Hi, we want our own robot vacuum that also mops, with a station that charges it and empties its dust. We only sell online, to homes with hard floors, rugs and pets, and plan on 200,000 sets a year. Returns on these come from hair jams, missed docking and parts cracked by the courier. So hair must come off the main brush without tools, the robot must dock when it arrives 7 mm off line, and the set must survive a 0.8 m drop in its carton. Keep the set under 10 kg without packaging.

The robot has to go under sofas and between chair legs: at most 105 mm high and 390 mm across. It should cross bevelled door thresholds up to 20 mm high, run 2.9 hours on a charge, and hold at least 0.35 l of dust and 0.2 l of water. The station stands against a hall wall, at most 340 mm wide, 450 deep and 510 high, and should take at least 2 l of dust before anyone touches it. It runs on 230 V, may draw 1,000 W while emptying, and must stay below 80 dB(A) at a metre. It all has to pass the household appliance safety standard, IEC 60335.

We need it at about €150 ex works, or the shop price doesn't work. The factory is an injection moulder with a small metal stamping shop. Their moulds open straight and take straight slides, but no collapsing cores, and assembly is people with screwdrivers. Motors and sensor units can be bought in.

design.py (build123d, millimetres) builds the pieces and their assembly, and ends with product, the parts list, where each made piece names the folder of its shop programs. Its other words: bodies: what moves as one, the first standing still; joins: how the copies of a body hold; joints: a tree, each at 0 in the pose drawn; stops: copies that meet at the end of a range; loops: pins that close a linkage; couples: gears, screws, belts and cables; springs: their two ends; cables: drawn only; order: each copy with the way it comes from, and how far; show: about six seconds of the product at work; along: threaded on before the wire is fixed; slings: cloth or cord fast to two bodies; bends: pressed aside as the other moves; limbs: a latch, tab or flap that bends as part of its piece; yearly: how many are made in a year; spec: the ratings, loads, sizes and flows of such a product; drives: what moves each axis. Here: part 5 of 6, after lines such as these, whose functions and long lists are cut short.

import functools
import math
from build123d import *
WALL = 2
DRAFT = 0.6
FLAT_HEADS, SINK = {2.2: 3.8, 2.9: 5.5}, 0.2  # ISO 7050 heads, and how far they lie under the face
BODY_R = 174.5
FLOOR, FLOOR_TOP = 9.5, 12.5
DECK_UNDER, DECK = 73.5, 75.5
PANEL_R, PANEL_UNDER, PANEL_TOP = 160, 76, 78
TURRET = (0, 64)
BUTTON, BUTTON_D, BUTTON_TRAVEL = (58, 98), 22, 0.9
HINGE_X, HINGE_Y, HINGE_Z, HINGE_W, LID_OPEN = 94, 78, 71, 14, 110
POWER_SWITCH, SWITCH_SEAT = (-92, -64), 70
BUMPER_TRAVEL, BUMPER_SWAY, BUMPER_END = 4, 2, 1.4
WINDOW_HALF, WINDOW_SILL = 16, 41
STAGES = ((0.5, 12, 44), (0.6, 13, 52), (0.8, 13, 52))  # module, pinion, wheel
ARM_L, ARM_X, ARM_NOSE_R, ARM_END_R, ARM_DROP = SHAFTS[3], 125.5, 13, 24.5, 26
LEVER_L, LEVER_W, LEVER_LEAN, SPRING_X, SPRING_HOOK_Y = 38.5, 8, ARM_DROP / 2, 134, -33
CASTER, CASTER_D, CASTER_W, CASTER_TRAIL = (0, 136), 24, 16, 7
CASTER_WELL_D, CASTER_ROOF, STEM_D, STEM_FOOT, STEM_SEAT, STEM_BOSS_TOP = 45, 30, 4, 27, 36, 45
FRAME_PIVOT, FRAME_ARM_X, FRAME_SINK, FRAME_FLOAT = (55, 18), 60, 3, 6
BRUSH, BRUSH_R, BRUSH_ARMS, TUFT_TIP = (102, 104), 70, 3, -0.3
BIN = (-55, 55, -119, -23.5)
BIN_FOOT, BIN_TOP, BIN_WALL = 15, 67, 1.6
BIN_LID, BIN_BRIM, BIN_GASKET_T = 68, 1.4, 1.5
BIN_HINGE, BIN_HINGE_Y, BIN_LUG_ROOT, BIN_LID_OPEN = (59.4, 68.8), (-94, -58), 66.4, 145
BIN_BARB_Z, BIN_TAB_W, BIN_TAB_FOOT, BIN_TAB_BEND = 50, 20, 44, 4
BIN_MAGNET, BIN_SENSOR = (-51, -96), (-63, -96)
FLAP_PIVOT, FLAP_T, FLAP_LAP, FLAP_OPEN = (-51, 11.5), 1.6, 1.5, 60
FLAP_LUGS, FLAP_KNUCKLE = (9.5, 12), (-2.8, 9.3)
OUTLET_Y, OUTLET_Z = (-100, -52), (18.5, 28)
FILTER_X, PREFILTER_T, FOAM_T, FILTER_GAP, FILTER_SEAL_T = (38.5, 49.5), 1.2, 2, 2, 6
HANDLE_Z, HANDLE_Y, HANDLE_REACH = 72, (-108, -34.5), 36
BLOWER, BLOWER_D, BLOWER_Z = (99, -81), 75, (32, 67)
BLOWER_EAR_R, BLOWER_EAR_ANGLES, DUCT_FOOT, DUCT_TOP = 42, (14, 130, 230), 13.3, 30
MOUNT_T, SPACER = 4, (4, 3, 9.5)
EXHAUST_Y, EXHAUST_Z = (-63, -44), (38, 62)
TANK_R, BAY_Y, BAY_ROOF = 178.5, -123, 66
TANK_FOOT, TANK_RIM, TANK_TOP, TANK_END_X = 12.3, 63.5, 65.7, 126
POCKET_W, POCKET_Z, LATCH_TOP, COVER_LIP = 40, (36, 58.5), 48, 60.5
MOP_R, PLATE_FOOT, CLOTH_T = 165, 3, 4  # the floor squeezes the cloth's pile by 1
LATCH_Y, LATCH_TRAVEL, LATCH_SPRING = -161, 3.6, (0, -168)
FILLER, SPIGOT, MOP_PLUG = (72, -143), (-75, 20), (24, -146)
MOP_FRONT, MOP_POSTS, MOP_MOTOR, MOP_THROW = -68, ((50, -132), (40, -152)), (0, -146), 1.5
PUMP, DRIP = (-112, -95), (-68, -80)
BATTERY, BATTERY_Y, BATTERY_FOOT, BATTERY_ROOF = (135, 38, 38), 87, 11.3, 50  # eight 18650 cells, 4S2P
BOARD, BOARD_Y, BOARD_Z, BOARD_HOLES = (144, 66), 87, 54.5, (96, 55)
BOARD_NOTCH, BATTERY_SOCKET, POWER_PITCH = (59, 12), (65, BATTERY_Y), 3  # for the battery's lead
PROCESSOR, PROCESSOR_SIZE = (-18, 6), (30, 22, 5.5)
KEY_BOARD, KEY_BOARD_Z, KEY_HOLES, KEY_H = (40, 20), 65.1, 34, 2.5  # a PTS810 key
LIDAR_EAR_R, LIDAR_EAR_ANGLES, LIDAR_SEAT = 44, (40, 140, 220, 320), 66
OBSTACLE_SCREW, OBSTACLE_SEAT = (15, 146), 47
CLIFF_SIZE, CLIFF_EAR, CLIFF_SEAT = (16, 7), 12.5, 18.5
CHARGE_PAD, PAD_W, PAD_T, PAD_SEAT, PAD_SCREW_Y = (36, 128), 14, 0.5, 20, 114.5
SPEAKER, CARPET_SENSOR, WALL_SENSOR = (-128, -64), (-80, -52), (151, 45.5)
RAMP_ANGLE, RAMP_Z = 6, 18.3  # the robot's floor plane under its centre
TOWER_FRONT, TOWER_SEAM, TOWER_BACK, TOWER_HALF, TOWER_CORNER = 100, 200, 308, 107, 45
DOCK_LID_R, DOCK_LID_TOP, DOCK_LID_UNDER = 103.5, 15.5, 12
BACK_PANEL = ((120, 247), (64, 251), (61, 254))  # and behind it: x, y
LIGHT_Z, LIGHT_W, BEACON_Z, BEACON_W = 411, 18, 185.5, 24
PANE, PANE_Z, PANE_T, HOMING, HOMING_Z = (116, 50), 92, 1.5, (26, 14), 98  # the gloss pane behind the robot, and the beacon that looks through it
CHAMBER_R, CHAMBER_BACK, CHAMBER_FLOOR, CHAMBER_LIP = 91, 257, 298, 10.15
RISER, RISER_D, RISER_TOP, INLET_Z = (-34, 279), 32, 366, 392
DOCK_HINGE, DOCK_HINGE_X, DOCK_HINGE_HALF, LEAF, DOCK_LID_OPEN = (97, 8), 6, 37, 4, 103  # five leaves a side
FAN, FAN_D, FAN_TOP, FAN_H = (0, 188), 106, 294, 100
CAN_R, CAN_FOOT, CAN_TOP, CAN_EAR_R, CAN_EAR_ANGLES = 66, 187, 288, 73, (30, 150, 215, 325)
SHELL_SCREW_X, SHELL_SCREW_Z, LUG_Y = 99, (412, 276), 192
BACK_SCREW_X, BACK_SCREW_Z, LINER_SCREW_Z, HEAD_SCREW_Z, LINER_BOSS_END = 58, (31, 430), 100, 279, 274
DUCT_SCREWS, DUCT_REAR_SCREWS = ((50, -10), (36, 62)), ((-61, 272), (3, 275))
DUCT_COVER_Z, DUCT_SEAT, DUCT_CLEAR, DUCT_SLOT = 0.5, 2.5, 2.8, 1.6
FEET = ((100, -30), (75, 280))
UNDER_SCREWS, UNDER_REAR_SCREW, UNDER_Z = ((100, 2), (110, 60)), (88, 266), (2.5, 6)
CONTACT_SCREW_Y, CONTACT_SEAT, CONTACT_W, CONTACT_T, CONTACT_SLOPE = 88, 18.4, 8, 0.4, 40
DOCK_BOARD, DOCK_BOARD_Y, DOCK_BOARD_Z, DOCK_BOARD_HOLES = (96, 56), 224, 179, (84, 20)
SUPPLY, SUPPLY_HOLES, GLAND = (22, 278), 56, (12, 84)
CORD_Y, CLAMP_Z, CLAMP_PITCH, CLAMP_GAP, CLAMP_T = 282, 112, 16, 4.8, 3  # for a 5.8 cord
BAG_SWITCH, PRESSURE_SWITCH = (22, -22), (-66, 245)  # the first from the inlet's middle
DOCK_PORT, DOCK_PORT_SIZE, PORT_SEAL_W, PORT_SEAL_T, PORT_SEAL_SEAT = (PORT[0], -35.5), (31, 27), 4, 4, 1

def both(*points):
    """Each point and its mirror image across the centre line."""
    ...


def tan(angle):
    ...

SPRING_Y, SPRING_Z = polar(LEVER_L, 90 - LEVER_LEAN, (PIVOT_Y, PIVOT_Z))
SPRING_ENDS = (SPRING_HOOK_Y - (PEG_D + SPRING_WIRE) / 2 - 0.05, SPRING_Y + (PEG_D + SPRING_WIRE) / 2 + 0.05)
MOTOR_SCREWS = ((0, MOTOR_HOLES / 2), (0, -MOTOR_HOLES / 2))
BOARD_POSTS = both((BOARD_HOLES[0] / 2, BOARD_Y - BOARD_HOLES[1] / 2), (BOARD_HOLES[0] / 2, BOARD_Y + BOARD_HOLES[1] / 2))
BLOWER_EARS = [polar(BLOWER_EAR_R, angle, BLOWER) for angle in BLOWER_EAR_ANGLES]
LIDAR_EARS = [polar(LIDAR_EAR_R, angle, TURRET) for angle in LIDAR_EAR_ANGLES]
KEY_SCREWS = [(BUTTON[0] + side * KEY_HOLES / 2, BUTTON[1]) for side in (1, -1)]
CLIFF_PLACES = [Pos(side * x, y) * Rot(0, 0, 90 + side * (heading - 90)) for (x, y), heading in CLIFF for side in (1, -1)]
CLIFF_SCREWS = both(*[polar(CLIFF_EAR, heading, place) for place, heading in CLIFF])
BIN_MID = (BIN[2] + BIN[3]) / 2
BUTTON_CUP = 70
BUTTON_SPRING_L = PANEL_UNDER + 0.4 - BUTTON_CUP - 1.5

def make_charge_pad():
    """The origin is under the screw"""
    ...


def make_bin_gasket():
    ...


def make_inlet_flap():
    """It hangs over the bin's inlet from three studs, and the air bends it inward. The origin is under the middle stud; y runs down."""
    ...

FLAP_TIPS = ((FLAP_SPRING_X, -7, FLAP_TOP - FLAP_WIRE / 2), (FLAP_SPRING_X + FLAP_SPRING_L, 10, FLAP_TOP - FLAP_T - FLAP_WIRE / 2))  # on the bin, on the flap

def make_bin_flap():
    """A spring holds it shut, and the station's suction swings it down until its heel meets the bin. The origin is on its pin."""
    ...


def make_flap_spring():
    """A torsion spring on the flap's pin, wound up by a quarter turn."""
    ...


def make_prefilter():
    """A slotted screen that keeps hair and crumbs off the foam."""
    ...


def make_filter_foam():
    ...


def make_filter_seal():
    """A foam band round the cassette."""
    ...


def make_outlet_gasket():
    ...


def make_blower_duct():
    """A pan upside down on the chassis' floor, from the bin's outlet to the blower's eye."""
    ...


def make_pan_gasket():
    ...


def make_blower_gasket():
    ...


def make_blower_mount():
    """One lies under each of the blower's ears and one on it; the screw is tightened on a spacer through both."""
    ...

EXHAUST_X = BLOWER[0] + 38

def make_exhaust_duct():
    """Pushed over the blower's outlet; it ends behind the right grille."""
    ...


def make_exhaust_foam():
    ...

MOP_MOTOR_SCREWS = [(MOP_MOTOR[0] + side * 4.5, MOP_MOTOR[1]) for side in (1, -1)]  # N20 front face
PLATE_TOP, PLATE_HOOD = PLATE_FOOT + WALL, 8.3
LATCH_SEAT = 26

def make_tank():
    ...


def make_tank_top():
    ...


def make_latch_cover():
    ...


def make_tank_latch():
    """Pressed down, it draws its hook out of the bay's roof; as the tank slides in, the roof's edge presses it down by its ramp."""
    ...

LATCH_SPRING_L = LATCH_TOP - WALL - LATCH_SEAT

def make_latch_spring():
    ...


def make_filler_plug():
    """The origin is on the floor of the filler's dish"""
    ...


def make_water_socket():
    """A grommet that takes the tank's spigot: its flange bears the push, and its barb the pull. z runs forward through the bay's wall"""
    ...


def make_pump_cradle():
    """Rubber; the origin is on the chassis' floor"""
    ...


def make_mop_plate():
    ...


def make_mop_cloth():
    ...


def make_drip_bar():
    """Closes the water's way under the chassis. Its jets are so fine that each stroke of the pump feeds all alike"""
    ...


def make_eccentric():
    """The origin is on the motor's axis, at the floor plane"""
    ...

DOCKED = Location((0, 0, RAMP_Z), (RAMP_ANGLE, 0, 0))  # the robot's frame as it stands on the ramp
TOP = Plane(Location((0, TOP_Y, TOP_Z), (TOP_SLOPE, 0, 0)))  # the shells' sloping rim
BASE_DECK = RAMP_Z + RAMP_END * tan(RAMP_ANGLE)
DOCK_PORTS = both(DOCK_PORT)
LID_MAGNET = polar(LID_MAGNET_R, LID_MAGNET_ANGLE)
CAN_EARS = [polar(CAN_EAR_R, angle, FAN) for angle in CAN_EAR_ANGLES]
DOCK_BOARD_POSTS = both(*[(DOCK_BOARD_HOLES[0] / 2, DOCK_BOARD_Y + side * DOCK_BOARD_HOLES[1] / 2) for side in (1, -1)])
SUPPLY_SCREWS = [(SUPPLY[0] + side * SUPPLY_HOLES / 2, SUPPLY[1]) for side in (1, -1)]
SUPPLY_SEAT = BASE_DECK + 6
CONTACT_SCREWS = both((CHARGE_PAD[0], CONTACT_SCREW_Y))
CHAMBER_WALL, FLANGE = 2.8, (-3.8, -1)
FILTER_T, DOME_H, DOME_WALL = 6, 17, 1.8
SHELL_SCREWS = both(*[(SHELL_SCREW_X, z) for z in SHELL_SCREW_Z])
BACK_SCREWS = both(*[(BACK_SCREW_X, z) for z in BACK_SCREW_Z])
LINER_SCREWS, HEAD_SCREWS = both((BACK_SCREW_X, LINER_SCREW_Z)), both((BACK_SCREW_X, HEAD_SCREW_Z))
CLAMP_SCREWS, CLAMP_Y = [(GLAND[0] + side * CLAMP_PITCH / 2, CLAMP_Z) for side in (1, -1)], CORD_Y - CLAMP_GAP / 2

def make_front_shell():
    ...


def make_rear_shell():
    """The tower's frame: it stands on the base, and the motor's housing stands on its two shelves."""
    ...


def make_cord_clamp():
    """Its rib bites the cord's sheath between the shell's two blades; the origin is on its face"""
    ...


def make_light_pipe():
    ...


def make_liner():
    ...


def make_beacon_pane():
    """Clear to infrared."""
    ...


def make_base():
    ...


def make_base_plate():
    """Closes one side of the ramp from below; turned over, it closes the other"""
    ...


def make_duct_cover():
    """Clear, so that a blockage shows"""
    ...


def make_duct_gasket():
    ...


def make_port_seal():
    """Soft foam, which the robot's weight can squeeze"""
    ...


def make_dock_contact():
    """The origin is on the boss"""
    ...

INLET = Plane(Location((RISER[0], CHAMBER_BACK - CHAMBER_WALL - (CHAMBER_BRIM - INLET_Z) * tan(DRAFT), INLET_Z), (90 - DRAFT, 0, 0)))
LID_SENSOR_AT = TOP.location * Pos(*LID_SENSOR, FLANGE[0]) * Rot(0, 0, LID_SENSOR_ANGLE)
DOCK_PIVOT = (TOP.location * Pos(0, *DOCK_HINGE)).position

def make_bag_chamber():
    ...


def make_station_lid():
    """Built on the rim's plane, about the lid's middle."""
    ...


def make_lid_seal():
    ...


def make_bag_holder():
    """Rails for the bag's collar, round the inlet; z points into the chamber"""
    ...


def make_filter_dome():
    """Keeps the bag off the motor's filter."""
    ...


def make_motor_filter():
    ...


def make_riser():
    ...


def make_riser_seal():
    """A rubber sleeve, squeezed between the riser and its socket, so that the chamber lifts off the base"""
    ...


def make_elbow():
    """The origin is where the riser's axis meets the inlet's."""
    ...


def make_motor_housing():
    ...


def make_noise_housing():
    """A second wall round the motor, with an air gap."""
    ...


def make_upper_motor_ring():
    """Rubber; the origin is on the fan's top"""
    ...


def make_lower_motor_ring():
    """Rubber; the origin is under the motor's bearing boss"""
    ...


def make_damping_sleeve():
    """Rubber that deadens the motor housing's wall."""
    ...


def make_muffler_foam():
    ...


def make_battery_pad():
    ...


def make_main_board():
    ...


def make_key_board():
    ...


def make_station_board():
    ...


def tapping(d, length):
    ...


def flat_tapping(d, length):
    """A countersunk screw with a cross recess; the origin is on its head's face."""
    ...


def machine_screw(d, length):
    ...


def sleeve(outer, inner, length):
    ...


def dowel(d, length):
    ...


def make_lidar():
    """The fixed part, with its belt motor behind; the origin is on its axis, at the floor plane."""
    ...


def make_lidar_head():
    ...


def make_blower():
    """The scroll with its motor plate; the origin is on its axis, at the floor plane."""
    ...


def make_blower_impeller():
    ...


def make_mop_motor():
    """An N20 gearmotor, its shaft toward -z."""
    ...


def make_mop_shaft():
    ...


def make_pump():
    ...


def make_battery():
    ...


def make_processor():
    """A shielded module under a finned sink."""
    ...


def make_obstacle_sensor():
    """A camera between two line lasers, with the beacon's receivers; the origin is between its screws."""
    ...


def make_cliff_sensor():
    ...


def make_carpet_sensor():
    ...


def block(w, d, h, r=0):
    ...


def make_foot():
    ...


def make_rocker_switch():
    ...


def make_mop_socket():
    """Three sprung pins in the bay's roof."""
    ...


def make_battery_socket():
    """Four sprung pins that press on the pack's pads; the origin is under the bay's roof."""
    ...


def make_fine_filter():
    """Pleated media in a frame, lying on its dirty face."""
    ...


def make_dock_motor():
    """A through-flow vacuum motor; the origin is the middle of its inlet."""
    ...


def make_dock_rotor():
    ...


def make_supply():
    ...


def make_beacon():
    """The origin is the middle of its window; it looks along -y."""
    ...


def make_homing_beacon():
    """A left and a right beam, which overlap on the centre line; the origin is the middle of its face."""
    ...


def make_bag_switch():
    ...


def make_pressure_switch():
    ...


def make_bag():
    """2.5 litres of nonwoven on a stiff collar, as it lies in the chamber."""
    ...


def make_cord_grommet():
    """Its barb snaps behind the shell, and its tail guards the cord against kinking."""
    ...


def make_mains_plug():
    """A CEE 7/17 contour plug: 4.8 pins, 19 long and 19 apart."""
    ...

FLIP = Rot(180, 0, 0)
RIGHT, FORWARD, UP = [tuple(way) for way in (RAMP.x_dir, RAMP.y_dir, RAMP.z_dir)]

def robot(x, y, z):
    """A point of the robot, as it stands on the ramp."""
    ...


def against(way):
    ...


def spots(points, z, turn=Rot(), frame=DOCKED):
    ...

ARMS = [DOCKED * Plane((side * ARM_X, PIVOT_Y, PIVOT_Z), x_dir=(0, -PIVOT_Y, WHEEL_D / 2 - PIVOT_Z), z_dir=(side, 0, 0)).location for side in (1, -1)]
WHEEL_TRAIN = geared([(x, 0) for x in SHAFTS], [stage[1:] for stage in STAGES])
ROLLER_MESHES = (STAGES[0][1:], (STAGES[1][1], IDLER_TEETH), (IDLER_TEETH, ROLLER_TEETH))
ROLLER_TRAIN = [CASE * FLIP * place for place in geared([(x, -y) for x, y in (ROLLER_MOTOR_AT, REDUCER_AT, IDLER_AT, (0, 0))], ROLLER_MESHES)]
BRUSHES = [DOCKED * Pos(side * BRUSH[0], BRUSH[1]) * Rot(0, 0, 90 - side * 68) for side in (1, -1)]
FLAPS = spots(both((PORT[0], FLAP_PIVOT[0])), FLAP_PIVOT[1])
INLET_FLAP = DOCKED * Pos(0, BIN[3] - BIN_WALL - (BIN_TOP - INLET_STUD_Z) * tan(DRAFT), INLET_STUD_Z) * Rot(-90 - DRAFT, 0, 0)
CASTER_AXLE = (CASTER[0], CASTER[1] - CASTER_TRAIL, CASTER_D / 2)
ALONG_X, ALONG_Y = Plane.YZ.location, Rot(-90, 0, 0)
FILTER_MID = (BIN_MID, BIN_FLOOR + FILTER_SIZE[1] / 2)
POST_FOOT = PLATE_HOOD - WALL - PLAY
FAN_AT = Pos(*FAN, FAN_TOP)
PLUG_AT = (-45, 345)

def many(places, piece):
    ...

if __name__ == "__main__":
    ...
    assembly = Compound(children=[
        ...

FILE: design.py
        *many(spots([(0, HANDLE_Y[0] - 6), (0, HANDLE_Y[1] - 2)], HANDLE_Z, ALONG_Y), dowel(2, 8)),  # Handle pin
        DOCKED * Pos(0, 0, BIN_LID - BIN_GASKET_T) * make_bin_gasket(),  # Bin gasket-1
        *many(spots([(BIN_HINGE[0], y - 4) for y in BIN_HINGE_Y], BIN_HINGE[1], ALONG_Y), dowel(2, 8)),  # Bin lid pin
        INLET_FLAP * make_inlet_flap(),  # Inlet flap-1
        *many(FLAPS, make_bin_flap()),  # Bin flap
        *many(FLAPS, make_flap_spring()),  # Flap spring
        *many([place * ALONG_X * Pos(0, 0, -FLAP_LUGS[1]) for place in FLAPS], dowel(2, 2 * FLAP_LUGS[1])),  # Flap pin
        DOCKED * Pos(FILTER_X[0], *FILTER_MID) * ALONG_X * make_prefilter(),  # Prefilter-1
        DOCKED * Pos(FILTER_X[0] + PREFILTER_T, *FILTER_MID) * ALONG_X * make_filter_foam(),  # Filter foam-1
        DOCKED * Pos(FILTER_X[0] + PREFILTER_T + FOAM_T, *FILTER_MID) * ALONG_X * make_fine_filter(),  # Fine filter-1
        DOCKED * Pos(FILTER_X[1] - 1 - FILTER_SEAL_T, *FILTER_MID) * ALONG_X * make_filter_seal(),  # Filter seal-1
        DOCKED * Pos(BIN[1] - 0.45, sum(OUTLET_Y) / 2, sum(OUTLET_Z) / 2) * Rot(0, DRAFT, 0) * ALONG_X * make_outlet_gasket(),  # Outlet gasket-1
        DOCKED * Pos(*BIN_MAGNET, BIN_LID + BIN_WALL) * sleeve(6, 0, 3),  # Bin magnet-1
        DOCKED * Pos(*BIN_SENSOR, DECK_UNDER - 4) * block(5, 14, 4),  # Bin sensor-1
        DOCKED * make_blower_duct(),  # Blower duct-1
        DOCKED * Pos(0, 0, FLOOR_TOP) * make_pan_gasket(),  # Pan gasket-1
        DOCKED * Pos(*BLOWER, DUCT_TOP) * make_blower_gasket(),  # Blower gasket-1
        *many(spots(BLOWER_EARS, DUCT_TOP) + spots(BLOWER_EARS, BLOWER_Z[0] + 4), make_blower_mount()),  # Blower mount
        *many(spots(BLOWER_EARS, DUCT_TOP), sleeve(*SPACER)),  # Blower spacer
        *many(spots(BLOWER_EARS, DUCT_TOP + SPACER[2]), sleeve(7, 3.2, 0.5)),  # Blower washer
        DOCKED * Pos(*BLOWER) * make_blower(),  # Blower-1
        DOCKED * Pos(*BLOWER) * make_blower_impeller(),  # Blower impeller-1
        *many(spots(BLOWER_EARS, DUCT_TOP + SPACER[2] + 0.5), tapping(2.9, 19)),  # Blower screw
        DOCKED * make_exhaust_duct(),  # Exhaust duct-1
        DOCKED * Pos(EXHAUST_X + 5, sum(EXHAUST_Y) / 2, sum(EXHAUST_Z) / 2) * ALONG_X * make_exhaust_foam(),  # Exhaust foam-1
        # Mop module
        DOCKED * make_tank(),  # Tank-1
        DOCKED * make_tank_top(),  # Tank top-1
        DOCKED * make_latch_cover(),  # Latch cover-1
        DOCKED * make_tank_latch(),  # Tank latch-1
        DOCKED * Pos(*LATCH_SPRING, LATCH_SEAT) * make_latch_spring(),  # Latch spring-1
        DOCKED * Pos(*FILLER, TANK_TOP - 2.7) * make_filler_plug(),  # Filler plug-1
        DOCKED * Pos(SPIGOT[0], BAY_Y + 3, SPIGOT[1]) * ALONG_Y * sleeve(3.2, 1, 4),  # Tank valve-1
        DOCKED * Pos(*MOP_MOTOR, TANK_FOOT + WALL) * make_mop_motor(),  # Mop motor-1
        DOCKED * Pos(*MOP_MOTOR, TANK_FOOT + WALL) * make_mop_shaft(),  # Mop shaft-1
        *many(spots(MOP_MOTOR_SCREWS, TANK_FOOT, FLIP), machine_screw(1.6, 4)),  # Mop motor screw
        DOCKED * Pos(*MOP_MOTOR) * make_eccentric(),  # Eccentric-1
        DOCKED * make_mop_plate(),  # Mop plate-1
        DOCKED * Pos(0, 0, PLATE_FOOT - CLOTH_T) * make_mop_cloth(),  # Mop cloth-1
        DOCKED * make_drip_bar(),  # Drip bar-1
        *many(spots(both(*MOP_POSTS), POST_FOOT - 0.5), sleeve(7, 2.4, 0.5)),  # Plate washer
        *many(spots(both(*MOP_POSTS), POST_FOOT - 0.5, FLIP), tapping(2.2, 6.5)),  # Plate screw
        DOCKED * Pos(*MOP_PLUG, TANK_TOP - 5) * block(12, 6, 5),  # Mop plug-1
        DOCKED * Pos(*MOP_PLUG, BAY_ROOF) * make_mop_socket(),  # Mop socket-1
        DOCKED * Pos(SPIGOT[0], BAY_Y, SPIGOT[1]) * ALONG_Y * make_water_socket(),  # Water socket-1
        DOCKED * Pos(*PUMP, FLOOR_TOP) * make_pump_cradle(),  # Pump cradle-1
        DOCKED * Pos(*PUMP, FLOOR_TOP + 12) * make_pump(),  # Pump-1
        # The robot's electrics
        DOCKED * Pos(0, BATTERY_Y, BATTERY_FOOT) * make_battery(),  # Battery-1
        DOCKED * Pos(*BATTERY_SOCKET, BATTERY_ROOF) * make_battery_socket(),  # Battery socket-1
        DOCKED * Pos(0, BATTERY_Y, BATTERY_ROOF - 1) * make_battery_pad(),  # Battery pad-1
        DOCKED * Pos(0, BOARD_Y, BOARD_Z) * make_main_board(),  # Main board-1
        DOCKED * Pos(PROCESSOR[0], BOARD_Y + PROCESSOR[1], BOARD_Z + 1.6) * make_processor(),  # Processor module-1

        *many(spots(BOARD_POSTS, BOARD_Z + 1.6), tapping(2.2, 6.5)),  # Board screw
        DOCKED * Pos(*BUTTON, KEY_BOARD_Z) * make_key_board(),  # Key board-1
        *many(spots(KEY_SCREWS, KEY_BOARD_Z, FLIP), tapping(2.2, 6.5)),  # Key screw
        DOCKED * Pos(*TURRET) * make_lidar(),  # Lidar-1
        DOCKED * Pos(*TURRET) * make_lidar_head(),  # Lidar head-1
        *many(spots(LIDAR_EARS, LIDAR_SEAT - 2, FLIP), tapping(2.2, 6.5)),  # Lidar screw
        DOCKED * Pos(0, OBSTACLE_SCREW[1], OBSTACLE_SEAT) * make_obstacle_sensor(),  # Obstacle sensor-1
        *many(spots(both(OBSTACLE_SCREW), OBSTACLE_SEAT + 2), tapping(2.2, 6.5)),  # Sensor screw
        *many([DOCKED * place for place in CLIFF_PLACES], make_cliff_sensor()),  # Cliff sensor
        *many(spots(CLIFF_SCREWS, CLIFF_SEAT + 1.5), tapping(2.2, 6.5)),  # Cliff screw
        DOCKED * Pos(*WALL_SENSOR, FLOOR_TOP) * block(7, 14, 23, 1.5),  # Wall sensor-1
        DOCKED * Pos(*CARPET_SENSOR) * make_carpet_sensor(),  # Carpet sensor-1
        DOCKED * Pos(*SPEAKER, FLOOR_TOP) * sleeve(28, 0, 6),  # Speaker-1
        DOCKED * Pos(*POWER_SWITCH, SWITCH_SEAT) * make_rocker_switch(),  # Power switch-1
        *many(spots(both((CHARGE_PAD[0], PAD_SCREW_Y)), PAD_SEAT), make_charge_pad()),  # Charge pad
        *many(spots(both((CHARGE_PAD[0], PAD_SCREW_Y)), PAD_SEAT + PAD_T), tapping(2.2, 6.5)),  # Pad screw
        # Station
        Pos() * make_base(),  # Base-1
        *many([Pos(0, 0, UNDER_Z[0]), Pos(0, 0, UNDER_Z[1]) * Rot(0, 180, 0)], make_base_plate()),  # Base plate
        *many(spots(both(*UNDER_SCREWS, UNDER_REAR_SCREW), UNDER_Z[0], FLIP, Pos()), tapping(2.2, 9.5)),  # Base screw
        Pos() * make_duct_cover(),  # Duct cover-1
        Pos(0, 0, DUCT_SEAT) * make_duct_gasket(),  # Duct gasket-1
        *many(spots(both(*DUCT_SCREWS) + list(DUCT_REAR_SCREWS), DUCT_COVER_Z + SINK, FLIP, Pos()), flat_tapping(2.2, 6.5)),  # Duct screw
        *many(spots(both(*FEET), 3, frame=Pos()), make_foot()),  # Foot
        *many(spots(DOCK_PORTS, PORT_SEAL_SEAT), make_port_seal()),  # Port seal
        *many(spots(CONTACT_SCREWS, CONTACT_SEAT, frame=Pos()), make_dock_contact()),  # Dock contact
        *many(spots(CONTACT_SCREWS, CONTACT_SEAT - CONTACT_T, FLIP, Pos()), tapping(2.2, 6.5)),  # Contact screw
        Pos(*SUPPLY, SUPPLY_SEAT) * make_supply(),  # Power supply-1
        *many(spots(SUPPLY_SCREWS, SUPPLY_SEAT + 1.6, frame=Pos()), tapping(2.2, 6.5)),  # Supply screw
        Pos() * make_front_shell(),  # Front shell-1
        Pos() * make_rear_shell(),  # Rear shell-1
        Pos() * make_liner(),  # Liner-1
        Pos() * make_light_pipe(),  # Light pipe-1
        Pos(0, TOWER_FRONT + 6.5, LIGHT_Z - 7.5) * block(LIGHT_W, 2, 5),  # Status light-1
        Pos(0, TOWER_FRONT + 3.4, BEACON_Z) * make_beacon(),  # Beacon-1
        Pos(0, BACK_PANEL[-1][1] + 0.8 - PANE_T, PANE_Z) * ALONG_Y * make_beacon_pane(),  # Beacon pane-1
        Pos(0, BACK_PANEL[-1][1] + 0.8, HOMING_Z) * make_homing_beacon(),  # Homing beacon-1
        *many([Pos(x, LUG_Y + 3, z) * ALONG_Y for x, z in SHELL_SCREWS], tapping(2.9, 13)),  # Front screw
        *many([Pos(x, TOWER_BACK - SINK, z) * ALONG_Y for x, z in BACK_SCREWS], flat_tapping(2.9, 13)),  # Rear screw
        *many([Pos(x, LINER_BOSS_END + WALL, z) * ALONG_Y for x, z in LINER_SCREWS], tapping(2.9, 13)),  # Liner screw
        *many([Pos(x, LINER_BOSS_END + WALL, z) * ALONG_Y for x, z in HEAD_SCREWS], tapping(2.9, 13)),  # Head screw
        Pos() * make_bag_chamber(),  # Bag chamber-1
        INLET.location * make_bag_holder(),  # Bag holder-1
        INLET.location * Pos(*BAG_SWITCH) * make_bag_switch(),  # Bag switch-1
        Pos(*PRESSURE_SWITCH, CHAMBER_FLOOR) * make_pressure_switch(),  # Pressure switch-1
        Pos() * make_bag(),  # Bag-1
        Pos(*FAN, CHAMBER_FLOOR + CHAMBER_WALL) * make_motor_filter(),  # Motor filter-1
        Pos(*FAN, CHAMBER_FLOOR + CHAMBER_WALL + FILTER_T) * make_filter_dome(),  # Filter dome-1
        Pos(*FAN, CHAMBER_FLOOR + CHAMBER_WALL + FILTER_T + DOME_H) * tapping(2.9, 9.5),  # Dome screw-1
        Pos(*RISER, BASE_DECK) * make_riser(),  # Riser-1
        Pos(*RISER, BASE_DECK) * make_riser_seal(),  # Riser seal-1
        Pos(*RISER, INLET_Z) * make_elbow(),  # Elbow-1
        TOP.location * make_station_lid(),  # Station lid-1
        TOP.location * Pos(0, 0, DOCK_LID_UNDER - 3) * make_lid_seal(),  # Lid seal-1
        *many([Pos(DOCK_PIVOT) * ALONG_X * Pos(0, 0, x) for x in (DOCK_HINGE_X, -DOCK_HINGE_X - 5 * LEAF)], dowel(3, 5 * LEAF)),  # Lid pin
        TOP.location * Pos(*LID_MAGNET) * sleeve(4, 0, 2),  # Lid magnet-1
        LID_SENSOR_AT * Pos(0, 0, -4) * block(5, 14, 4),  # Lid sensor-1
        Pos() * make_motor_housing(),  # Motor housing-1
        Pos() * make_noise_housing(),  # Noise housing-1
        *many(spots(CAN_EARS, CAN_TOP - 2.8 - WALL, FLIP, Pos()), tapping(2.9, 13)),  # Motor housing screw
        FAN_AT * make_dock_motor(),  # Station motor-1
        FAN_AT * make_dock_rotor(),  # Station rotor-1
        FAN_AT * make_upper_motor_ring(),  # Upper motor ring-1
        FAN_AT * Pos(0, 0, -FAN_H) * make_lower_motor_ring(),  # Lower motor ring-1
        Pos() * make_damping_sleeve(),  # Damping sleeve-1
        Pos(*FAN, CAN_FOOT + 2.8) * make_muffler_foam(),  # Muffler foam-1
        Pos(0, DOCK_BOARD_Y, DOCK_BOARD_Z + 1.6) * Rot(0, 180, 0) * make_station_board(),  # Station board-1
        *many(spots(DOCK_BOARD_POSTS, DOCK_BOARD_Z, FLIP, Pos()), tapping(2.2, 6.5)),  # Station board screw
        Pos(GLAND[0], TOWER_BACK, GLAND[1]) * ALONG_Y * make_cord_grommet(),  # Cord grommet-1
        Pos(GLAND[0], CLAMP_Y, CLAMP_Z) * ALONG_Y * make_cord_clamp(),  # Cord clamp-1
        *many([Pos(x, CLAMP_Y - CLAMP_T, z) * Rot(90, 0, 0) for x, z in CLAMP_SCREWS], tapping(2.9, 13)),  # Clamp screw
        Pos(*PLUG_AT) * Rot(0, 0, 180) * make_mains_plug(),  # Mains plug-1
    ])


# ================================================================ The product

WHITE, BLACK, GRAPHITE, GREY, NATURAL = "#f1f1f4 plastic", "#121214 plastic", "#2b2d31 plastic", "#8b8d90 plastic", "#e6e2d6 plastic"
ROSE_GOLD, METALLIC, SLATE = "#c9aaa4 paint", "#77787a paint", "#45474a paint"


def made(material, finish, *names, **words):
    return {name: {"folder": name.lower().replace(" ", "_"), "material": material, "finish": finish, **words} for name in names}


def standard(size, *names):
    return {name: {"bought": size} for name in names}


def bought(name, what, grams, material="ABS", finish=BLACK, **words):
    return {name: {"bought": what, "grams": grams, "material": material, "finish": finish, **words}}


def unit(what, fixed, moving, material="mild steel S235", finish="zinc steel", **words):
    """A bought unit's fixed and moving part, each as (name, grams)."""
    return bought(fixed[0], what, fixed[1], material, finish, **words) | bought(moving[0], what, moving[1], material, finish)


def tapped(d, pitch, centres, depth):
    return [{"male": False, "d": d, "pitch": pitch, "from": [x, y, 0], "to": [x, y, depth]} for x, y in centres]


def self_tapping(name, d, pitch, length):
    thread = {"male": True, "d": d, "pitch": -pitch, "from": [0, 0, (d - FLAT_HEADS[d]) / 2], "to": [0, 0, -length]}
    return bought(name, f"countersunk thread-forming screw {d} x {length}", round(0.005 * d * d * length, 2), "mild steel S235", "zinc steel", threads=[thread])


def copies(name, last=1, first=1):
    return [f"{name}-{k}" for k in range(first, last + 1)]


def each(*names, k=1):
    return [f"{name}-{k}" for name in names]


def pair(name, k):
    """The two copies that belong to the k-th wheel module or motor."""
    return copies(name, 2 * k, 2 * k - 1)


def joined(how, host, *guests):
    return [[guest, host, how] for guest in guests]


def hinge(name, on, at, axis, turn=None, **words):
    return {"name": name, "type": "hinge", "on": on, "moves": name, "at": list(at), "axis": list(axis), **({"range": turn} if turn else {}), **words}


def slide(name, on, at, axis, travel, **words):
    return {"name": name, "type": "slide", "on": on, "moves": name, "at": list(at), "axis": list(axis), "range": travel, **words}


def stop(joint, at, *between):
    return {"joint": joint, "at": at, "between": list(between)}


def mesh(follows, drive, teeth_of, follower, driver):
    return {"follows": follows, "drive": drive, "ratio": -teeth_of[1] / teeth_of[0], "between": [follower, driver]}


def drive(joint, stator, rotor, rated, peak, rpm):
    return {"joint": joint, "by": [stator, rotor], "rated": rated, "peak": peak, "speed": 6 * rpm}


def put(names, way=None, travel=40, **words):
    return {"put": [names] if isinstance(names, str) else names, **({"from": list(way), "travel": travel} if way else {}), **words}


def group(name, *steps):
    return {"group": name, "steps": list(steps)}


def moves(*legs):
    """A path of straight moves, each as (way, length)."""
    return [[length * value for value in way] for way, length in legs]


LEFT, BACK, DOWN = against(RIGHT), against(FORWARD), against(UP)
ABOVE, BELOW, BEFORE, BEHIND = (0, 0, 1), (0, 0, -1), (0, -1, 0), (0, 1, 0)
SIDES = (("right", 1, 1), ("left", 2, -1))  # name, copy, sign of x
UNDOCK = 420

pieces = {
    **made("PC-ABS", BLACK, "Chassis", "Bumper", "Bumper strip", "Side grille", "Battery door", "Right arm", "Left arm", "Arm cover", "Wheel", "Right wheel housing",
           "Left wheel housing", "Roller frame", "Roller gear case", "Roller gear cover", "Roller guard", "Pivot cap", "Drip bar"),
    **made("PC-ABS", WHITE, "Upper shell", "Bumper cap", "Lid", "Lid hinge", "Front panel", "Button", "Turret cap"),
    **made("ABS", ROSE_GOLD, "Badge"),
    **made("ABS", BLACK, "Roller core", "Blower duct", "Exhaust duct"),
    **made("PC-ABS", GRAPHITE, "Tank", "Tank top", "Latch cover", "Tank latch", "Mop plate", "Bin lid", "Bin handle", "Bin flap"),
    **made("PC", "#0a0a0d plastic", "Turret window", "Front window", "Wall window", "Beacon pane"),
    **made("PC", "clear", "Bin", "Duct cover", "Light pipe"),
    **made("acetal (POM)", NATURAL, "Motor pinion", "First gear", "Second gear", "Output gear", "Idler gear", "Roller gear", "Roller plug", "Roller end cap", "Eccentric"),
    **made("PA6", BLACK, "Caster fork", "Caster wheel", "Brush hub", "Prefilter"),
    **made("TPE", "#3a3b3d rubber", "Tyre", "Roller blade"),
    **made("rubber EPDM", "black rubber", "Throat sleeve", "Pump cradle", "Guard lip", "Blower mount", "Upper motor ring", "Lower motor ring", "Damping sleeve", "Riser seal", "Button tip"),
    **made("silicone", "#55575a rubber", "Filler plug", "Water socket", "Inlet flap"),
    **made("foam", "#2e2e30 foam", "Bin gasket", "Outlet gasket", "Filter seal", "Pan gasket", "Blower gasket", "Battery pad", "Duct gasket", "Port seal", "Lid seal"),
    **made("foam", "#2e2e30 foam", "Filter foam", "Exhaust foam", "Motor filter", "Muffler foam"),
    **made("fabric", "#3c4450 fabric", "Mop cloth"),
    **made("aluminium 5052-H32", ROSE_GOLD, "Turret disc"),
    **made("cold-heading steel C10C", "nickel", "Caster stem"),
    **made("spring steel", "blackened steel", "Wheel spring"),
    **made("stainless steel 304", "stainless steel", "Button spring", "Latch spring"),
    **made("stainless spring steel 301", "stainless steel", "Flap spring"),
    **made("stainless spring steel 301", "stainless steel", "Bumper spring", flexible=True),
    **made("brass C260", "nickel", "Charge pad"),
    **made("phosphor bronze", "nickel", "Dock contact", flexible=True),
    **made("FR4", "#1d6b3a plastic", "Main board", "Key board", "Station board"),
    **made("PC-ABS V0", METALLIC, "Front shell", "Station lid"),
    **made("PC-ABS V0", SLATE, "Rear shell"),
    **made("PC-ABS V0", BLACK, "Base", "Base plate", "Liner", "Bag chamber", "Motor housing", "Noise housing", "Cord clamp"),
    **made("ABS", GREY, "Bag holder", "Filter dome", "Elbow"),
    **made("PVC", GREY, "Riser"),
    **standard("TAPPING 2.2x6.5", "Deck screw", "Panel screw", "Door screw", "Strip screw", "Spring screw", "Arm screw", "Case screw", "Cap screw", "Plate screw", "Board screw", "Key screw",
               "Lidar screw", "Sensor screw", "Pad screw", "Cliff screw", "Contact screw", "Supply screw", "Station board screw"),
    **standard("TAPPING 2x10", "Switch screw"),
    **standard("TAPPING 2.2x9.5", "Gearmotor screw", "Base screw"),
    **standard("TAPPING 2.9x9.5", "Shell screw", "Wheel screw", "Housing screw", "Dome screw"),
    **standard("TAPPING 2.9x13", "Front screw", "Liner screw", "Head screw", "Clamp screw", "Motor housing screw"),
    **standard("TAPPING 2.9x19", "Blower screw"),
    **self_tapping("Duct screw", 2.2, 1, 6.5),
    **self_tapping("Rear screw", 2.9, 1.3, 13),
    **standard("ISO7045 M2.5x5", "Motor screw"),  # with a thread-locking patch
    **standard("ISO7045 M1.6x4", "Mop motor screw"),  # with a thread-locking patch
    **standard("ISO7089 M3", "Blower washer"),
    **standard("ISO2338 2x16", "Gear pin"),
    **standard("DIN6799 3.2", "Caster clip"),
    **standard("BEARING 684", "Roller bearing inner", "Roller bearing outer"),
    **standard("BEARING 6802", "Hub bearing inner", "Hub bearing outer"),
    **standard("MAGNET 6x3", "Bin magnet"),
    **standard("MAGNET 4x2", "Lid magnet"),
    **standard("FOOT 10x3", "Foot"),
    **standard("SWITCH rocker", "Power switch"),
    **unit("RS-365 DC motor 12 V 0.4 A 4700 rpm with Hall encoder", ("Wheel motor", 42), ("Wheel motor rotor", 20), threads=tapped(2.5, 0.45, MOTOR_SCREWS, -4)),
    **unit("RS-385 DC motor 14.4 V 0.7 A 9500 rpm", ("Roller motor", 52), ("Roller motor rotor", 26), threads=tapped(2.5, 0.45, MOTOR_SCREWS, -4)),
    **unit("side brush gear motor 12 V 0.1 A 150 rpm, 50:1", ("Brush gearmotor", 52), ("Brush shaft", 4), "ABS", BLACK),
    **unit("N20 gear motor 12 V 0.1 A 480 rpm", ("Mop motor", 9), ("Mop shaft", 1), threads=tapped(1.6, 0.35, both((4.5, 0)), 2.5)),
    **unit("time-of-flight lidar 5 V 0.35 A, 10 m, 300 rpm, with motor and belt", ("Lidar", 115), ("Lidar head", 65), "PC", BLACK),
    **unit("brushless blower motor 14.4 V 18 W 1500 Pa with driver", ("Blower", 180), ("Blower impeller", 40), "PC-ABS", BLACK),
    **unit("vacuum motor 230 V 950 W maximum with ball bearings and thermal cut-out", ("Station motor", 850), ("Station rotor", 400)),
    **bought("Microswitch", "lever microswitch 30 V 0.1 A", 0.6),
    **bought("Switch leaf", "lever microswitch 30 V 0.1 A", 0.1, "stainless spring steel 301", "stainless steel", flexible=True),
    **bought("Axle bush", "sintered bronze bush 10 x 13 x 5", 1.8, "sintered bronze", "bronze"),
    **bought("Handle pin", "knurled hinge pin 2 x 8", 0.2, "stainless steel 304", "stainless steel"),
    **bought("Bin lid pin", "knurled hinge pin 2 x 8", 0.2, "stainless steel 304", "stainless steel"),
    **bought("Flap pin", "knurled hinge pin 2 x 24", 0.6, "stainless steel 304", "stainless steel"),
    **bought("Lid pin", "knurled hinge pin 3 x 20", 1.1, "stainless steel 304", "stainless steel"),
    **bought("Caster axle", "knurled pin 3 x 22", 1.2, "stainless steel 304", "stainless steel"),
    **bought("Blower spacer", "spacer tube 4 x 3 x 9.5", 0.4, "brass C260", "brass"),
    **bought("Plate washer", "washer 2.4 x 7 x 0.5", 0.13, "stainless steel 304", "stainless steel"),
    **bought("Bristle row", "nylon bristle strip", 2, "PA6", "#b8babd plastic", flexible=True),
    **bought("Tuft", "nylon bristle tuft", 0.3, "PA6", BLACK, flexible=True),
    **bought("Fine filter", "pleated E11 filter cassette", 14, "card", "#f4f2ea paper"),
    **bought("Bag", "dust bag 2.5 l with card collar", 22, "fabric", "#f4f2ea fabric"),
    **bought("Tank valve", "duckbill valve 3 mm, opens at 2 kPa", 0.1, "silicone", "#55575a rubber"),
    **bought("Pump", "miniature diaphragm pump 12 V 0.15 A", 22),
    **bought("Mop plug", "three-pad connector 12 V 1 A", 1),
    **bought("Mop socket", "three-pin sprung connector 12 V 1 A", 1),
    **bought("Battery", "lithium-ion pack 4S2P 14.4 V 5200 mAh with protection and thermistor", 420, "PVC", "#2a62b8 plastic"),
    **bought("Battery socket", "four-pin sprung battery connector 30 V 6 A", 1),
    **bought("Processor module", "quad-core processor module 5 V 2 W with Wi-Fi, gyro and heat sink", 9, "aluminium 6063-T6", "aluminium"),
    **bought("Obstacle sensor", "structured-light obstacle sensor 5 V 0.2 A with infrared receivers", 22),
    **bought("Cliff sensor", "infrared cliff sensor 3.3 V 20 mA", 2),
    **bought("Wall sensor", "infrared wall sensor 3.3 V 20 mA", 3),
    **bought("Carpet sensor", "ultrasonic carpet sensor 5 V 10 mA", 4),
    **bought("Bin sensor", "Hall switch 3.3 V", 0.5),
    **bought("Lid sensor", "reed switch 30 V 0.5 A", 0.5),
    **bought("Bag switch", "sealed plunger switch 30 V 0.5 A", 1),
    **bought("Pressure switch", "vacuum switch 30 V 0.1 A, closes at 15 kPa", 3),
    **bought("Speaker", "speaker 28 mm 8 ohm 1 W", 7),
    **bought("Power supply", "potted power supply 230 V to 20 V 1 A, current-limited", 55, "PBT-GF30 V0"),
    **bought("Status light", "LED light bar 20 V 10 mA", 0.5, "PC", WHITE),
    **bought("Beacon", "infrared docking beacon 20 V 50 mA", 4, "PC", "#0a0a0d plastic"),
    **bought("Homing beacon", "two-beam infrared homing beacon 20 V 50 mA", 5, "PC", "#0a0a0d plastic"),
    **bought("Cord grommet", "cord guard grommet for 6 mm cord", 2, "rubber", "black rubber"),
    **bought("Mains plug", "CEE 7/17 mains plug 250 V 16 A, class II, on 1.5 m of 2 x 1 mm2 cord", 120, "PVC"),
}

bodies = {
    "station": ["Base-1"],
    "robot": [
        *each("Chassis", "Upper shell", "Front panel", "Button spring", "Turret window", "Turret cap", "Turret disc", "Battery door", "Right wheel housing", "Left wheel housing",
              "Throat sleeve", "Drip bar", "Bin sensor", "Blower duct", "Pan gasket", "Blower gasket", "Blower", "Exhaust duct", "Exhaust foam", "Mop socket", "Water socket", "Pump cradle", "Pump", "Battery",
              "Battery pad", "Battery socket", "Main board", "Processor module", "Key board", "Lidar", "Obstacle sensor", "Wall sensor", "Carpet sensor", "Speaker", "Power switch"),
        *[copy for name in ("Side grille", "Deck screw", "Door screw", "Bumper spring", "Spring screw", "Wheel spring", "Pivot cap", "Cap screw", "Brush gearmotor", "Key screw",
                            "Sensor screw", "Charge pad", "Pad screw") for copy in copies(name, 2)],
        *[copy for name in ("Microswitch", "Switch leaf", "Switch screw", "Gearmotor screw", "Board screw", "Lidar screw") for copy in copies(name, 4)],
        *[copy for name in ("Blower spacer", "Blower washer", "Blower screw") for copy in copies(name, 3)],
        *[copy for name in ("Housing screw", "Blower mount", "Cliff sensor", "Cliff screw") for copy in copies(name, 6)],
        *copies("Shell screw", 8), *copies("Panel screw", 5)],
    "lid": ["Lid-1", *copies("Lid hinge", 2)],
    "button": each("Button", "Button tip"),
    "bumper": [*each("Bumper", "Bumper cap", "Badge", "Front window", "Wall window", "Bumper strip"), *copies("Strip screw", 6)],
    "caster": each("Caster fork", "Caster stem", "Caster axle", "Caster clip"),
    "caster wheel": ["Caster wheel-1"],
    "roller frame": [*each("Roller frame", "Roller gear case", "Roller gear cover", "Roller motor", "Hub bearing outer", "Roller end cap", "Roller guard", "Guard lip"),
                     *copies("Roller bearing outer", 2), *pair("Gear pin", 3), *pair("Motor screw", 3), *copies("Case screw", 5)],
    "roller": [*each("Roller gear", "Roller core", "Roller blade", "Roller plug", "Hub bearing inner"), *copies("Roller bearing inner", 2), *copies("Bristle row", 2)],
    "roller idler": ["Idler gear-1"],
    "roller reducer": ["First gear-3"],
    "roller rotor": ["Roller motor rotor-1", "Motor pinion-3"],
    "lidar": ["Lidar head-1"],
    "blower": ["Blower impeller-1"],
    "bin": [*each("Bin", "Inlet flap", "Prefilter", "Filter foam", "Fine filter", "Filter seal", "Outlet gasket"), *copies("Bin lid pin", 2), *copies("Flap pin", 2), *copies("Flap spring", 2)],
    "bin lid": [*each("Bin lid", "Bin gasket", "Bin magnet"), *copies("Handle pin", 2)],
    "bin handle": ["Bin handle-1"],
    "tank": [*each("Tank", "Tank top", "Latch cover", "Latch spring", "Filler plug", "Tank valve", "Mop motor", "Mop plug"), *copies("Mop motor screw", 2), *copies("Plate washer", 4), *copies("Plate screw", 4)],
    "tank latch": ["Tank latch-1"],
    "mop drive": each("Mop shaft", "Eccentric"),
    "mop plate": each("Mop plate", "Mop cloth"),
    "station lid": each("Station lid", "Lid seal", "Lid magnet"),
    "station blower": ["Station rotor-1"],
}

joins = [
    *joined("weld", "Lid-1", *copies("Lid hinge", 2)),
    *joined("glue", "Turret window-1", "Turret cap-1"),
    *joined("glue", "Turret cap-1", "Turret disc-1"),
    *joined("glue", "Upper shell-1", "Turret window-1", "Bin sensor-1"),
    *joined("snap", "Upper shell-1", "Power switch-1"),
    *joined("weld", "Bumper-1", "Bumper cap-1"),
    *joined("glue", "Bumper-1", "Front window-1", "Wall window-1"),
    *joined("glue", "Bumper cap-1", "Badge-1"),
    *joined("glue", "Button-1", "Button tip-1"),
    *joined("press", "Chassis-1", "Pump cradle-1"),
    *joined("glue", "Roller frame-1", "Throat sleeve-1"),
    *joined("snap", "Chassis-1", "Water socket-1"),
    *joined("weld", "Chassis-1", "Drip bar-1"),
    *joined("glue", "Chassis-1", *each("Carpet sensor", "Wall sensor", "Speaker", "Mop socket", "Battery socket", "Pan gasket")),
    *joined("press", "Pump cradle-1", "Pump-1"),
    *joined("glue", "Battery-1", "Battery pad-1"),
    *joined("solder", "Main board-1", "Processor module-1"),
    *joined("glue", "Blower duct-1", "Blower gasket-1"),
    *joined("press", "Caster fork-1", "Caster stem-1", "Caster axle-1"),
    *joined("press", "Roller gear case-1", *pair("Gear pin", 3), "Hub bearing outer-1"),
    *joined("press", "Roller gear cover-1", "Roller bearing outer-2"),
    *joined("press", "Roller gear-1", "Hub bearing inner-1", "Roller bearing inner-2"),
    *joined("press", "Roller motor rotor-1", "Motor pinion-3"),
    *joined("overmould", "Roller core-1", "Roller blade-1"),
    *joined("glue", "Roller blade-1", *copies("Bristle row", 2)),  # each row is tufts stapled through the skin into the core
    *joined("press", "Roller plug-1", "Roller core-1", "Roller bearing inner-1"),
    *joined("press", "Roller end cap-1", "Roller bearing outer-1"),
    *joined("snap", "Roller frame-1", "Roller guard-1"),
    *joined("glue", "Roller guard-1", "Guard lip-1"),
    *joined("snap", "Bin-1", "Inlet flap-1"),
    *joined("press", "Bin-1", *copies("Bin lid pin", 2), *copies("Flap pin", 2)),
    *joined("glue", "Bin-1", "Outlet gasket-1"),
    *joined("glue", "Fine filter-1", "Filter seal-1"),
    *joined("glue", "Bin lid-1", "Bin magnet-1", "Bin gasket-1"),
    *joined("press", "Bin lid-1", *copies("Handle pin", 2)),
    *joined("press", "Exhaust duct-1", "Blower-1", "Exhaust foam-1"),
    *joined("weld", "Tank-1", "Tank top-1", "Latch cover-1"),
    *joined("press", "Tank top-1", "Filler plug-1"),
    *joined("press", "Tank-1", "Tank valve-1"),
    *joined("glue", "Latch cover-1", "Mop plug-1"),
    *joined("press", "Mop shaft-1", "Eccentric-1"),
    *joined("glue", "Mop plate-1", "Mop cloth-1"),  # it clings to hook tape, and peels off for washing
    *joined("glue", "Base-1", *copies("Foot", 4), *copies("Port seal", 2)),
    *joined("press", "Riser seal-1", "Base-1", "Riser-1"),
    *joined("glue", "Duct cover-1", "Duct gasket-1"),
    *joined("glue", "Front shell-1", "Light pipe-1"),
    *joined("glue", "Light pipe-1", "Status light-1"),
    *joined("glue", "Liner-1", "Beacon-1", "Homing beacon-1", "Beacon pane-1"),
    *joined("glue", "Bag chamber-1", "Bag holder-1", "Elbow-1", "Lid sensor-1", "Bag switch-1", "Pressure switch-1"),
    *joined("press", "Bag chamber-1", *copies("Lid pin", 2)),
    *joined("rests", "Bag chamber-1", "Bag-1"),
    *joined("glue", "Riser-1", "Elbow-1"),
    *joined("glue", "Station lid-1", "Lid seal-1", "Lid magnet-1"),
    *joined("glue", "Motor housing-1", "Muffler foam-1", "Damping sleeve-1"),
    *joined("snap", "Rear shell-1", "Cord grommet-1"),
]

joints = [
    {"name": "travel", "type": "turn-slide", "on": "station", "moves": "robot", "at": [0, -RAMP_Z / tan(RAMP_ANGLE), 0], "axis": list(BEFORE), "about": list(LEFT),
     "range": {"slide": [0, UNDOCK], "turn": [0, RAMP_ANGLE]}, "loose": True},
    hinge("lid", "robot", robot(0, HINGE_Y, HINGE_Z), LEFT, [0, LID_OPEN], holds_by="hand", after={"travel.slide": UNDOCK}),
    slide("button", "robot", robot(*BUTTON, PANEL_TOP), DOWN, [0, BUTTON_TRAVEL]),
    slide("bumper", "robot", robot(0, BODY_R, WINDOW_SILL), BACK, [0, BUMPER_TRAVEL]),
    hinge("caster", "robot", robot(*CASTER, STEM_SEAT), UP),
    hinge("caster wheel", "caster", robot(*CASTER_AXLE), RIGHT),
    hinge("roller frame", "robot", robot(0, *FRAME_PIVOT), LEFT, [-FRAME_SINK, FRAME_FLOAT], lifted=True, after={"travel.slide": UNDOCK}),
    *[hinge(name, "roller frame", place.position, RIGHT) for name, place in zip(("roller rotor", "roller reducer", "roller idler", "roller"), ROLLER_TRAIN)],
    hinge("lidar", "robot", robot(*TURRET, LIDAR_SEAT), UP),
    hinge("blower", "robot", robot(*BLOWER, BLOWER_Z[1]), UP),
    slide("bin", "robot", robot(0, BIN_MID, BIN_FOOT), UP, [0, 70], comes_out=True, holds_by="hand", after={"travel.slide": UNDOCK, "lid": LID_OPEN}),
    hinge("bin lid", "bin", robot(BIN_HINGE[0], BIN_MID, BIN_HINGE[1]), FORWARD, [0, BIN_LID_OPEN], holds_by="hand",
          after={"travel.slide": UNDOCK, "lid": LID_OPEN, "bin": 70, "bin latch": BIN_TAB_BEND}),
    hinge("bin handle", "bin lid", robot(0, BIN_MID, HANDLE_Z), FORWARD, [0, 180], holds_by="hand", after={"travel.slide": UNDOCK, "lid": LID_OPEN}),
    slide("tank", "robot", robot(0, BAY_Y, TANK_FOOT), BACK, [0, 120], comes_out=True, after={"travel.slide": UNDOCK, "travel.turn": RAMP_ANGLE, "tank latch": LATCH_TRAVEL}),
    slide("tank latch", "tank", robot(*LATCH_SPRING, LATCH_TOP), DOWN, [0, LATCH_TRAVEL]),
    hinge("mop drive", "tank", robot(*MOP_MOTOR, TANK_FOOT), UP),
    slide("mop plate", "tank", robot(*MOP_MOTOR, PLATE_TOP), FORWARD, [-MOP_THROW, MOP_THROW]),
    hinge("station lid", "station", DOCK_PIVOT, LEFT, [0, DOCK_LID_OPEN], holds_by="hand"),
    hinge("station blower", "station", (*FAN, FAN_TOP), ABOVE),
]

stops = [
    stop("lid", 0, "Lid-1", "Upper shell-1"), stop("lid", LID_OPEN, "Lid hinge-1", "Front panel-1"),
    stop("button", 0, "Button-1", "Front panel-1"), stop("button", BUTTON_TRAVEL, "Button-1", "Upper shell-1"),
    stop("bumper", 0, "Bumper strip-1", "Chassis-1"), stop("bumper", BUMPER_TRAVEL, "Bumper strip-1", "Chassis-1"),
    stop("roller frame", -FRAME_SINK, "Roller frame-1", "Chassis-1"), stop("roller frame", FRAME_FLOAT, "Roller frame-1", "Chassis-1"),
    stop("bin", 0, "Bin-1", "Chassis-1"), stop("bin lid", BIN_LID_OPEN, "Bin lid-1", "Bin-1"),
    stop("bin handle", 0, "Bin handle-1", "Bin lid-1"), stop("bin handle", 180, "Bin handle-1", "Bin lid-1"),
    stop("tank", 0, "Tank top-1", "Chassis-1"),
    stop("tank latch", 0, "Tank latch-1", "Latch cover-1"), stop("tank latch", LATCH_TRAVEL, "Tank latch-1", "Tank-1"),
    stop("station lid", DOCK_LID_OPEN, "Station lid-1", "Bag chamber-1"),
]

couples = [
    mesh("roller idler", "roller", ROLLER_MESHES[2], "Idler gear-1", "Roller gear-1"),
    mesh("roller reducer", "roller idler", ROLLER_MESHES[1], "First gear-3", "Idler gear-1"),
    mesh("roller rotor", "roller reducer", ROLLER_MESHES[0], "Motor pinion-3", "First gear-3"),
]

springs = [
    {"copy": "Button spring-1", "from": ["robot", robot(*BUTTON, BUTTON_CUP + 1.5)], "to": ["button", robot(*BUTTON, BUTTON_CUP + 1.5 + BUTTON_SPRING_L)]},
    {"copy": "Latch spring-1", "from": ["tank", robot(*LATCH_SPRING, LATCH_SEAT)], "to": ["tank latch", robot(*LATCH_SPRING, LATCH_SEAT + LATCH_SPRING_L)]},
]

drives = [
    drive("roller", "Roller motor-1", "Roller motor rotor-1", 0.05, 0.25, 1200),
    drive("lidar", "Lidar-1", "Lidar head-1", 0.004, 0.012, 300),
    drive("blower", "Blower-1", "Blower impeller-1", 0.008, 0.015, 15000),
    drive("mop drive", "Mop motor-1", "Mop shaft-1", 0.01, 0.06, 480),
    drive("station blower", "Station motor-1", "Station rotor-1", 0.19, 0.6, 30000),
]

bends = [["Switch leaf-3", "Bumper strip-1"], ["Switch leaf-4", "Bumper strip-1"], ["Bumper spring-1", "Bumper-1"], ["Bumper spring-2", "Bumper-1"],
         *[[piece, "Base-1"] for piece in ("Roller blade-1", "Guard lip-1", *copies("Bristle row", 2), *copies("Tuft", 2 * BRUSH_ARMS))],
         *[[piece, seal] for piece in ("Guard lip-1", *copies("Bristle row", 2)) for seal in copies("Port seal", 2)]]
side_steps = []

for side, k, sign in SIDES:
    arm, housing, outward = f"{side.title()} arm-1", f"{side.title()} wheel housing-1", (sign, 0, 0)
    inward, cover_screws, tufts = against(outward), copies("Arm screw", 4 * k, 4 * k - 3), copies("Tuft", BRUSH_ARMS * k, BRUSH_ARMS * (k - 1) + 1)
    train = [f"{side} {name}" for name in ("rotor", "first gear", "second gear", "wheel")]
    gears = each("Motor pinion", "First gear", "Second gear", "Output gear", k=k)
    bodies |= {
        f"{side} arm": [arm, *each("Arm cover", "Wheel motor", k=k), *pair("Axle bush", k), *pair("Gear pin", k), *pair("Motor screw", k), *cover_screws],
        train[0]: [gears[0], f"Wheel motor rotor-{k}"], train[1]: [gears[1]], train[2]: [gears[2]], train[3]: [gears[3], *each("Wheel", "Tyre", "Wheel screw", k=k)],
        f"{side} brush": [*each("Brush shaft", "Brush hub", k=k), *tufts], f"{side} flap": [f"Bin flap-{k}"],
    }
    joins += [*joined("press", arm, pair("Axle bush", k)[0], *pair("Gear pin", k)), *joined("press", f"Arm cover-{k}", pair("Axle bush", k)[1]),
              *joined("press", gears[0], f"Wheel motor rotor-{k}"), *joined("press", f"Wheel-{k}", f"Tyre-{k}"),
              *joined("snap", f"Brush hub-{k}", f"Brush shaft-{k}"), *joined("glue", f"Brush hub-{k}", *tufts)]  # the tufts are stapled in
    joints += [hinge(f"{side} arm", "robot", ARMS[k - 1].position, RIGHT, [0, ARM_DROP], lifted=True, after={"travel.slide": UNDOCK}),
               *[hinge(name, f"{side} arm", (ARMS[k - 1] * place).position, LEFT) for name, place in zip(train, WHEEL_TRAIN)],
               hinge(f"{side} brush", "robot", BRUSHES[k - 1].position, UP if sign > 0 else DOWN),
               hinge(f"{side} flap", "bin", FLAPS[k - 1].position, LEFT, [0, FLAP_OPEN])]
    stops += [stop(f"{side} arm", 0, arm, housing), stop(f"{side} arm", ARM_DROP, arm, housing), *[stop(f"{side} flap", at, f"Bin flap-{k}", "Bin-1") for at in (0, FLAP_OPEN)]]
    couples += [mesh(train[n], train[n + 1], STAGES[n][1:], gears[n], gears[n + 1]) for n in (2, 1, 0)]
    springs += [{"copy": f"Wheel spring-{k}", "from": ["robot", robot(sign * SPRING_X, SPRING_ENDS[0], SPRING_Z)], "to": [f"{side} arm", robot(sign * SPRING_X, SPRING_ENDS[1], SPRING_Z)]},
                {"copy": f"Flap spring-{k}", "from": ["bin", tuple((FLAPS[k - 1] * Pos(FLAP_TIPS[0])).position)], "to": [f"{side} flap", tuple((FLAPS[k - 1] * Pos(FLAP_TIPS[1])).position)]}]
    drives += [drive(train[3], f"Wheel motor-{k}", f"Wheel motor rotor-{k}", 0.15, 0.7, 80), drive(f"{side} brush", f"Brush gearmotor-{k}", f"Brush shaft-{k}", 0.03, 0.1, 150)]
    bends += [[f"Switch leaf-{k}", arm], [f"Dock contact-{k}", f"Charge pad-{k}"], *[[tuft, f"Dock contact-{k}"] for tuft in tufts]]
    side_steps += [
        group(f"{side} gear cover", put(f"Arm cover-{k}"), put(pair("Axle bush", k)[1], inward, 10)),
        group(f"{side} wheel", put(f"Wheel-{k}"), put(f"Tyre-{k}", inward, 25)),
        group(f"{side} arm", put(arm), put(pair("Axle bush", k)[0], inward, 10), put(pair("Gear pin", k), outward, 20), put(each("Wheel motor", "Wheel motor rotor", k=k), inward, 45),
              put(pair("Motor screw", k), outward, 20), *[put(gears[n], outward, 35) for n in (0, 1, 3, 2)], put(f"@{side} gear cover", outward, 20), put(cover_screws, outward, 12),
              put(f"@{side} wheel", inward, 25), put(f"Wheel screw-{k}", inward, 15)),
        group(f"{side} housing", put(housing), put(each("Microswitch", "Switch leaf", k=k), UP, 12), put(f"Switch screw-{k}", UP, 15)),
        group(f"{side} brush", put(f"Brush hub-{k}"), put(tufts, DOWN, 10)),
    ]
